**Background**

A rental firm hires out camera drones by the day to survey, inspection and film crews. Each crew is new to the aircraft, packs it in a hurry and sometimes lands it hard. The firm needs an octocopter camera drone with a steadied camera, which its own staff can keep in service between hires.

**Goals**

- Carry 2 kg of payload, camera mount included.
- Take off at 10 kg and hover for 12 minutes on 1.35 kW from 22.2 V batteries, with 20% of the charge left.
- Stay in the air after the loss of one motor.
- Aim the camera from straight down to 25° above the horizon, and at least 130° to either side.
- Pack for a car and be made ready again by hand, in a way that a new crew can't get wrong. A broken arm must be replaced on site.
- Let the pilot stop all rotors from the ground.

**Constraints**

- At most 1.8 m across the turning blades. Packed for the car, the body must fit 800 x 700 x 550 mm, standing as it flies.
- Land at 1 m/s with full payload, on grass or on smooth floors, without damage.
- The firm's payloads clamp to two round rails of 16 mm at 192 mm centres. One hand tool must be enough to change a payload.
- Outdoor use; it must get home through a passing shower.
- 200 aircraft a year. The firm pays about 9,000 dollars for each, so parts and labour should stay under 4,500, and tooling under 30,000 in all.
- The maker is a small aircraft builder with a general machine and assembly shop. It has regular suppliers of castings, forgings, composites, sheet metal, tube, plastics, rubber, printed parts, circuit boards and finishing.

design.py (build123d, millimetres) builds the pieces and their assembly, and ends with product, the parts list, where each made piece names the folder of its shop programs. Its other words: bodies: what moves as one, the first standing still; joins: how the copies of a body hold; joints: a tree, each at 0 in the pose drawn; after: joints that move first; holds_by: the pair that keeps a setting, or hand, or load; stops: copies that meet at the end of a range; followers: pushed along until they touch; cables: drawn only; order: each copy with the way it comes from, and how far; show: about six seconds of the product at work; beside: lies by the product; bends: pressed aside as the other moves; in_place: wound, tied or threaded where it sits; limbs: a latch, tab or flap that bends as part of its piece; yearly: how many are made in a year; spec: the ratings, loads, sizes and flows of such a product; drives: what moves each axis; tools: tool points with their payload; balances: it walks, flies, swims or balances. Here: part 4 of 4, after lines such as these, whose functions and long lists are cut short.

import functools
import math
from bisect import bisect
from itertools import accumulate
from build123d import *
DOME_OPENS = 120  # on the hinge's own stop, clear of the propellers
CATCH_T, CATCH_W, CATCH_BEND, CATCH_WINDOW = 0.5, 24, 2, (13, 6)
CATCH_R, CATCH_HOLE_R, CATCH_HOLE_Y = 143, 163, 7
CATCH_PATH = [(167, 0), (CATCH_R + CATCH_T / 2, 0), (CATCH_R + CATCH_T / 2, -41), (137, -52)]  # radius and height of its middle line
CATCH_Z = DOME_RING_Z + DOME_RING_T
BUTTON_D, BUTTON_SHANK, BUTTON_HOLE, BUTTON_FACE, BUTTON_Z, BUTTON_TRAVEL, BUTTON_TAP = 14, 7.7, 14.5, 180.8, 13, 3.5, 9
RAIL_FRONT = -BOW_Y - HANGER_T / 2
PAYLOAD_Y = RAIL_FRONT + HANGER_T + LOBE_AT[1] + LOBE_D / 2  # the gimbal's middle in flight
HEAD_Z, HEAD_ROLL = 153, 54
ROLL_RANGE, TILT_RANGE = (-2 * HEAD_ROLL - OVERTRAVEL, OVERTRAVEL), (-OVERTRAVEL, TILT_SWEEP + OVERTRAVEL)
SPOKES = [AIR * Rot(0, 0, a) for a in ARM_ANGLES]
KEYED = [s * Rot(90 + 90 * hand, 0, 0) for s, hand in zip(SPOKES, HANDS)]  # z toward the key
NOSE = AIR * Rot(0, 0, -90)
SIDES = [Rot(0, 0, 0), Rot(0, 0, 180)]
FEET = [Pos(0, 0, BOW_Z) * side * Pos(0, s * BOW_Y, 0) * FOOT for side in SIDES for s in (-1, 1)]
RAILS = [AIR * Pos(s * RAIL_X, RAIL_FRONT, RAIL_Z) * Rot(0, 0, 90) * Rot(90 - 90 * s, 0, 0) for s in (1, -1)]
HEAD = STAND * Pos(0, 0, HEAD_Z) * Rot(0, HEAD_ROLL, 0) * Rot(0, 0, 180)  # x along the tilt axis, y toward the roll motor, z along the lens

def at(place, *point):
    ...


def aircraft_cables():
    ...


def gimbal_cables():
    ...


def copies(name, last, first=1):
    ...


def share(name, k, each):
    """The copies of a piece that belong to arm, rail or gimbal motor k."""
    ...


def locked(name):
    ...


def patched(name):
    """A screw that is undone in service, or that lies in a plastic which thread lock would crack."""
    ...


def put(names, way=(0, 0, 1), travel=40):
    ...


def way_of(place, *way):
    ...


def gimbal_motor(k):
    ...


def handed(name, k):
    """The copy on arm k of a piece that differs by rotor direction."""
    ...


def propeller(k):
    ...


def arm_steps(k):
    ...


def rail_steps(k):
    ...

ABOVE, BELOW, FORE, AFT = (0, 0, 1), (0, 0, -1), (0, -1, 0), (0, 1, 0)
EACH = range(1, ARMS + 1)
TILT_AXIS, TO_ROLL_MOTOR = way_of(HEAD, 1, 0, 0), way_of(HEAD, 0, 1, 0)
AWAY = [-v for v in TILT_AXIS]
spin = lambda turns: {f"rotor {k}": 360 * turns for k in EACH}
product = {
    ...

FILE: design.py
    "limbs": [{"name": "catch", "of": "Dome catch-1", "box": [[CATCH_PATH[-1][0] - 1, -CATCH_W, CATCH_PATH[-1][1] - 1], [CATCH_R + 1, CATCH_W, -CATCH_BEND]],
               "at": at(NOSE, CATCH_PATH[1][0], 0, CATCH_Z - CATCH_BEND), "axis": way_of(NOSE, 0, 1, 0), "range": [0, 8]}],
    "followers": [{"joint": "catch", "between": ["catch", patched("Button") + "-1"], "toward": -1}],
    "bends": [["Dome catch-1", "Upper ring-1"]],
    "stops": [
        {"joint": "dome", "at": DOME_OPENS, "between": ["Hinge moving leaf-1", "Hinge fixed leaf-1"]},
        *[{"joint": "release", "at": end, "between": [name, "Button guide-1"]} for end, name in ((0, "Button washer-1"), (BUTTON_TRAVEL, "Release button-1"))],
        *[{"joint": "roll", "at": end, "between": ["Roll arm-1", "Stop post-1"]} for end in ROLL_RANGE],
        *[{"joint": "tilt", "at": end, "between": ["Camera cradle-1", name]} for end, name in zip(TILT_RANGE, copies("Stop post", 3, 2))],
    ],
    "drives": [
        *[{"joint": f"rotor {k}", "by": [f"Motor windings-{k}", f"Motor bell-{k}"], "rated": 0.45, "peak": 0.7, "speed": 7200 * 6, "brake": False} for k in EACH],
        *[{"joint": joint, "by": gimbal_motor(k)[:2], "rated": 0.2, "peak": 0.3, "speed": 90, "brake": False} for k, joint in enumerate(("pan", "roll", "tilt"), 1)],
    ],
    "tools": [{"on": f"Payload rail-{k}", "at": at(rail, PAYLOAD_Y - RAIL_FRONT, 0, 0), "payload_kg": 1} for k, rail in enumerate(RAILS, 1)],
    "balances": True,
    "beside": ["Hook plate-1"],
    # Rails: 22.2 V from two matched packs in parallel, 60 A in hover and 230 A for seconds at full thrust. Each has a 150 A plug, which is the isolator, a 125 A fuse and a shunt.
    #        The flight controller reads the volts and each pack's current, doesn't arm unless both packs share the load, and lands at low voltage;
    #        nothing else cuts the packs off, as that would drop the aircraft. Their balance leads and thermistors are for the charger.
    #        5 V, 2 A from the power board's converter to the flight controller, which passes it on to GPS, receiver and telemetry radio.
    #        22.2 V, fused at 3 A, from the power board through the payload socket to the gimbal controller, and from its terminals to the video transmitter and the camera's converter.
    #        12 V, 2 A from that converter to the camera, by a red and black pair of its own.
    # Rotors: each has a 40 A fuse and a 40 A speed controller, commanded by a white and black pair. A controller's leads are soldered on the bench, and end in a supply plug and a phase plug.
    #         The eight supply plugs share the load: each 60 A pair feeds one controller, with 8 A in hover and 29 A at full thrust.
    # Gimbal: the controller drives each motor by one lead and reads its encoder by another, through the hollow shafts; the grey and black pair carries the video and the inertial sensor's lines.
    # Stop: the eight commands pass a gate on the flight controller that needs no firmware. It opens only while the arming switch is latched and the receiver's own switched output is on,
    #       so the pilot stops the rotors from afar by radio; the switch makes the aircraft safe to handle once they stand still. The lamp in the belly shows the state. There are no brakes or fans.
    "cables": aircraft_cables() + gimbal_cables(),
    "order": [
        {"put": ["Belly plate-1"]}, put(copies("Controller standoff", 16), BELOW), put(copies("Power board standoff", 4), BELOW),
        put("Payload socket-1", BELOW), put(copies(patched("Tail"), 2)), put("Status lamp-1", BELOW), put("Lamp nut-1"), put("Arming switch-1"), put("Switch nut-1", BELOW),
        {"group": "power", "steps": [{"put": ["Power board-1"]}, put(copies("Supply socket", 8))]}, put("@power"), put(copies(locked("Power board"), 4)),
        put(copies("Thermal pad", 8)), put(copies("Speed controller", 8)), put(copies(locked("Controller"), 16)), put(copies("Supply plug", 8)),
        put(copies("Pillar", 4) + copies("Bow pillar", 4)), put(copies(locked("Belly"), 4), BELOW),
        put(copies("Leg bow", 2), BELOW), put(copies(locked("Bow"), 4), BELOW), put("Bonding tape-1", ABOVE, 60), put("Lower shell-1", ABOVE, 60),
        *[{"group": f"sleeve {k}", "steps": [{"put": [handed("socket sleeve", k)]}, put(f"Socket key-{k}", way_of(place, 0, 0, 1)), put(f"Arm socket-{k}", way_of(place, 1, 0, 0), 100)]}
          for k, place in enumerate(KEYED, 1)],
        {"group": "ring", "steps": [{"put": ["Upper ring-1"]}, put("Button guide-1", BELOW), put(copies("Guide screw", 2))]},
        {"group": "core", "steps": [{"put": ["Floor frame-1"]}, *[put(f"@sleeve {k}") for k in EACH], put(copies(locked("Sleeve"), 32, 17), BELOW), put("@ring"), put(copies(locked("Sleeve"), 16))]},
        put("@core", ABOVE, 70), put(copies(locked("Frame"), 4)), *[put(f"Phase plug-{k}", way_of(place, -1, 0, 0), 25) for k, place in enumerate(SPOKES, 1)],
        {"group": "hatch", "steps": [{"put": ["Upper shell-1"]}, put("Hatch gasket-1"), put(copies("Hinge nut", 2), BELOW)]},
        put("@hatch", ABOVE, 80), put(["Nose band-1", "Nose band-3"]), put(["Nose band-2", "Nose band-4"], BELOW), put("Release button-1", FORE), put("Button washer-1", AFT, 20), put(patched("Button") + "-1", AFT, 20),
        *[step for k, side in enumerate(SIDES, 1) for step in (
            {"group": f"skid {k}", "steps": [{"put": [f"Skid-{k}"]}, *[put(f"{name}-{2 * k - 1 + n}", way_of(side, 0, 2 * n - 1, 0), far) for name, far in (("Skid tee", 240), ("Skid cushion", 125), ("Skid sleeve", 125)) for n in (0, 1)]]},
            put(f"@skid {k}", way_of(FEET[2 * k - 1], 0, 0, -1)), put(share(locked("Tee"), k, 4), way_of(FEET[2 * k - 1], 1, 0, 0), 20), *rail_steps(k))],
        {"group": "avionics", "steps": [{"put": ["Controller carrier-1"]}, put(copies("Carrier standoff", 4), BELOW), put("Flight controller-1"), put("Flight controller cover-1"), put(copies(locked("Cover"), 4))]},
        {"group": "deck", "steps": [
            {"put": ["Deck-1"]}, put(copies("Socket nut", 4), BELOW), put(copies("Deck grommet", 5)), put(copies("Damping mount", 4)), put("@avionics"),
            put(["Radio receiver-1", "Telemetry radio-1"]), put(copies("Anti-slip mat", 2)), put("GPS post-1"), put(locked("Post") + "-1", BELOW),
            put("GPS plate-1"), put(locked("Post") + "-2"), put("GPS receiver-1")]},
        put("@deck", ABOVE, 120), put(copies(patched("Deck"), 4)), put(copies("Battery socket", 2)), put(copies(patched("Socket"), 4)),
        *[step for k in EACH for step in arm_steps(k)],
        put(copies("Battery", 2), ABOVE, 130), {"put": copies("Battery strap", 4), "in_place": "threaded"}, put(copies("Battery plug", 2)),
        {"group": "lid", "steps": [{"put": ["Dome ring-1"]}, put(copies("Dome nut", 2)), put(["Hinge fixed leaf-1", "Hinge moving leaf-1"], BELOW), put(copies(patched("Dome"), 2), BELOW),
                                   put("Dome catch-1", ABOVE, 60), put(copies("Catch nut", 2)), put(copies(patched("Catch"), 2), BELOW)]},
        put("@lid", ABOVE, 110), put(copies(patched("Hinge"), 2)), put("Dome-1", ABOVE, 90),
        put([propeller(k) for k in EACH]), put(copies("Propeller cap", 8)), put(copies(locked("Cap"), 16)),
        {"group": "gimbal", "steps": [
            {"put": ["Damped plate-1"]}, put(copies("Block post", 6)), put(copies(locked("Block"), 6), BELOW), put(copies("Damper ball", 8), BELOW), put("Hook plate-1", BELOW),
            put(copies("Anti-drop pin", 4)), put(copies(locked("Anti-drop"), 4), BELOW), put(copies("Anti-drop washer", 4)), put(copies(locked("Anti-drop"), 8, 5)),
            put(copies("Rail hook", 4)), put(copies(locked("Hook"), 8), BELOW), *[put(share(patched("Rail set"), k, 2), way_of(side, 1, 0, 0), 15) for k, side in enumerate(SIDES, 1)],
            put(["Gimbal controller-1", "Video transmitter-1", "Camera converter-1"]), put("Gimbal case-1"),
            {"group": "pan drive", "steps": [{"put": ["Pan plate-1"]}, put("Thin cable bush-1", BELOW), put(gimbal_motor(1)), put(copies(locked("Pan motor"), 4), BELOW),
                                             put(copies("Cage post", 4) + copies("Front post", 2)), put(copies(locked("Cage"), 6), BELOW)]},
            put("@pan drive"), put(copies(locked("Block"), 12, 7)),
            {"group": "cage", "steps": [{"put": ["Pan hub-1"]}, put(["Pan bearing outer ring-1", "Pan bearing inner ring-1"]), put("Cage plate-1"), put("Pan stop pin-1")]},
            put("@cage"), put(copies(locked("Cage"), 12, 7)), put("Yaw arm-1"), put(copies(locked("Yaw arm"), 4)),
            put("Thick cable bush-1"), put(copies("Thick cable bush", 3, 2), TO_ROLL_MOTOR, 15), put("Stop post-1", AFT, 20), put(locked("Stop") + "-1", TO_ROLL_MOTOR),
            put(gimbal_motor(2), (0, 1, 0)), put(copies(locked("Roll motor"), 4), TO_ROLL_MOTOR), put("Roll arm-1", (0, 1, 0)), put(copies(locked("Roll arm"), 4), (0, 1, 0)),
            put("Medium cable bush-1", (0, 1, 0)), put(copies("Medium cable bush", 3, 2), TILT_AXIS, 15),
            {"group": "head", "steps": [{"put": gimbal_motor(3)}, put("Camera cradle-1", AWAY), put(copies(locked("Cradle"), 4), AWAY), put("Thin cable bush-2", AWAY),
                                        put("Camera-1", (0, 1, 0), 50),
                                        put(copies(patched("Camera"), 2), TO_ROLL_MOTOR), put("Camera sensor-1", way_of(HEAD, 0, 0, -1))]},
            put("@head", (0, 1, 0), 60), put(copies(locked("Tilt motor"), 4), TILT_AXIS, 20),
            put("Stop post-2", way_of(HEAD, 0, 0, -1), 20), put("Stop post-3", AFT, 20), put(copies(locked("Stop"), 3, 2), TILT_AXIS, 20), put("Video plug-1")]},
        put("@gimbal", (0, -1, 0), 600), put([*copies("Servo plug", 3), "Bench plug-1", "Payload plug-1"]),
    ],
    "show": [
        {"move": {"release": BUTTON_TRAVEL}, "seconds": 0.2}, {"move": {"dome": 100}, "seconds": 0.8}, {"move": {"dome": 0}, "seconds": 0.8}, {"move": {"release": 0}, "seconds": 0.2},
        {"move": {**spin(1), "roll": -HEAD_ROLL, "tilt": 90}, "seconds": 1, "steady": True},
        {"move": {**spin(4), "pan": 120, "tilt": 45}, "seconds": 1.2, "steady": True},
        {"move": {**spin(9), "pan": -120, "roll": -80, "tilt": 110}, "seconds": 1.6, "steady": True},
        {"move": {**spin(12), "pan": 0, "roll": 0, "tilt": 0}, "seconds": 1.2, "steady": True},
    ],
    "spec": {"grams": 10000, "volts": 22.2, "watts": 1350, "run_hours": 0.2, "use": "outdoor", "rpm": 4300,
             "loads": [{"on": "Motor mount-1", "newtons": 30, "way": [0, 0, 1]}, {"on": "Belly plate-1", "newtons": 820, "way": [0, 0, -1]},
                       *[{"on": f"Payload rail-{k}", "newtons": 25, "way": [0, 0, -1], "at": at(rail, PAYLOAD_Y - RAIL_FRONT, 0, 0)} for k, rail in enumerate(RAILS, 1)]]},
}
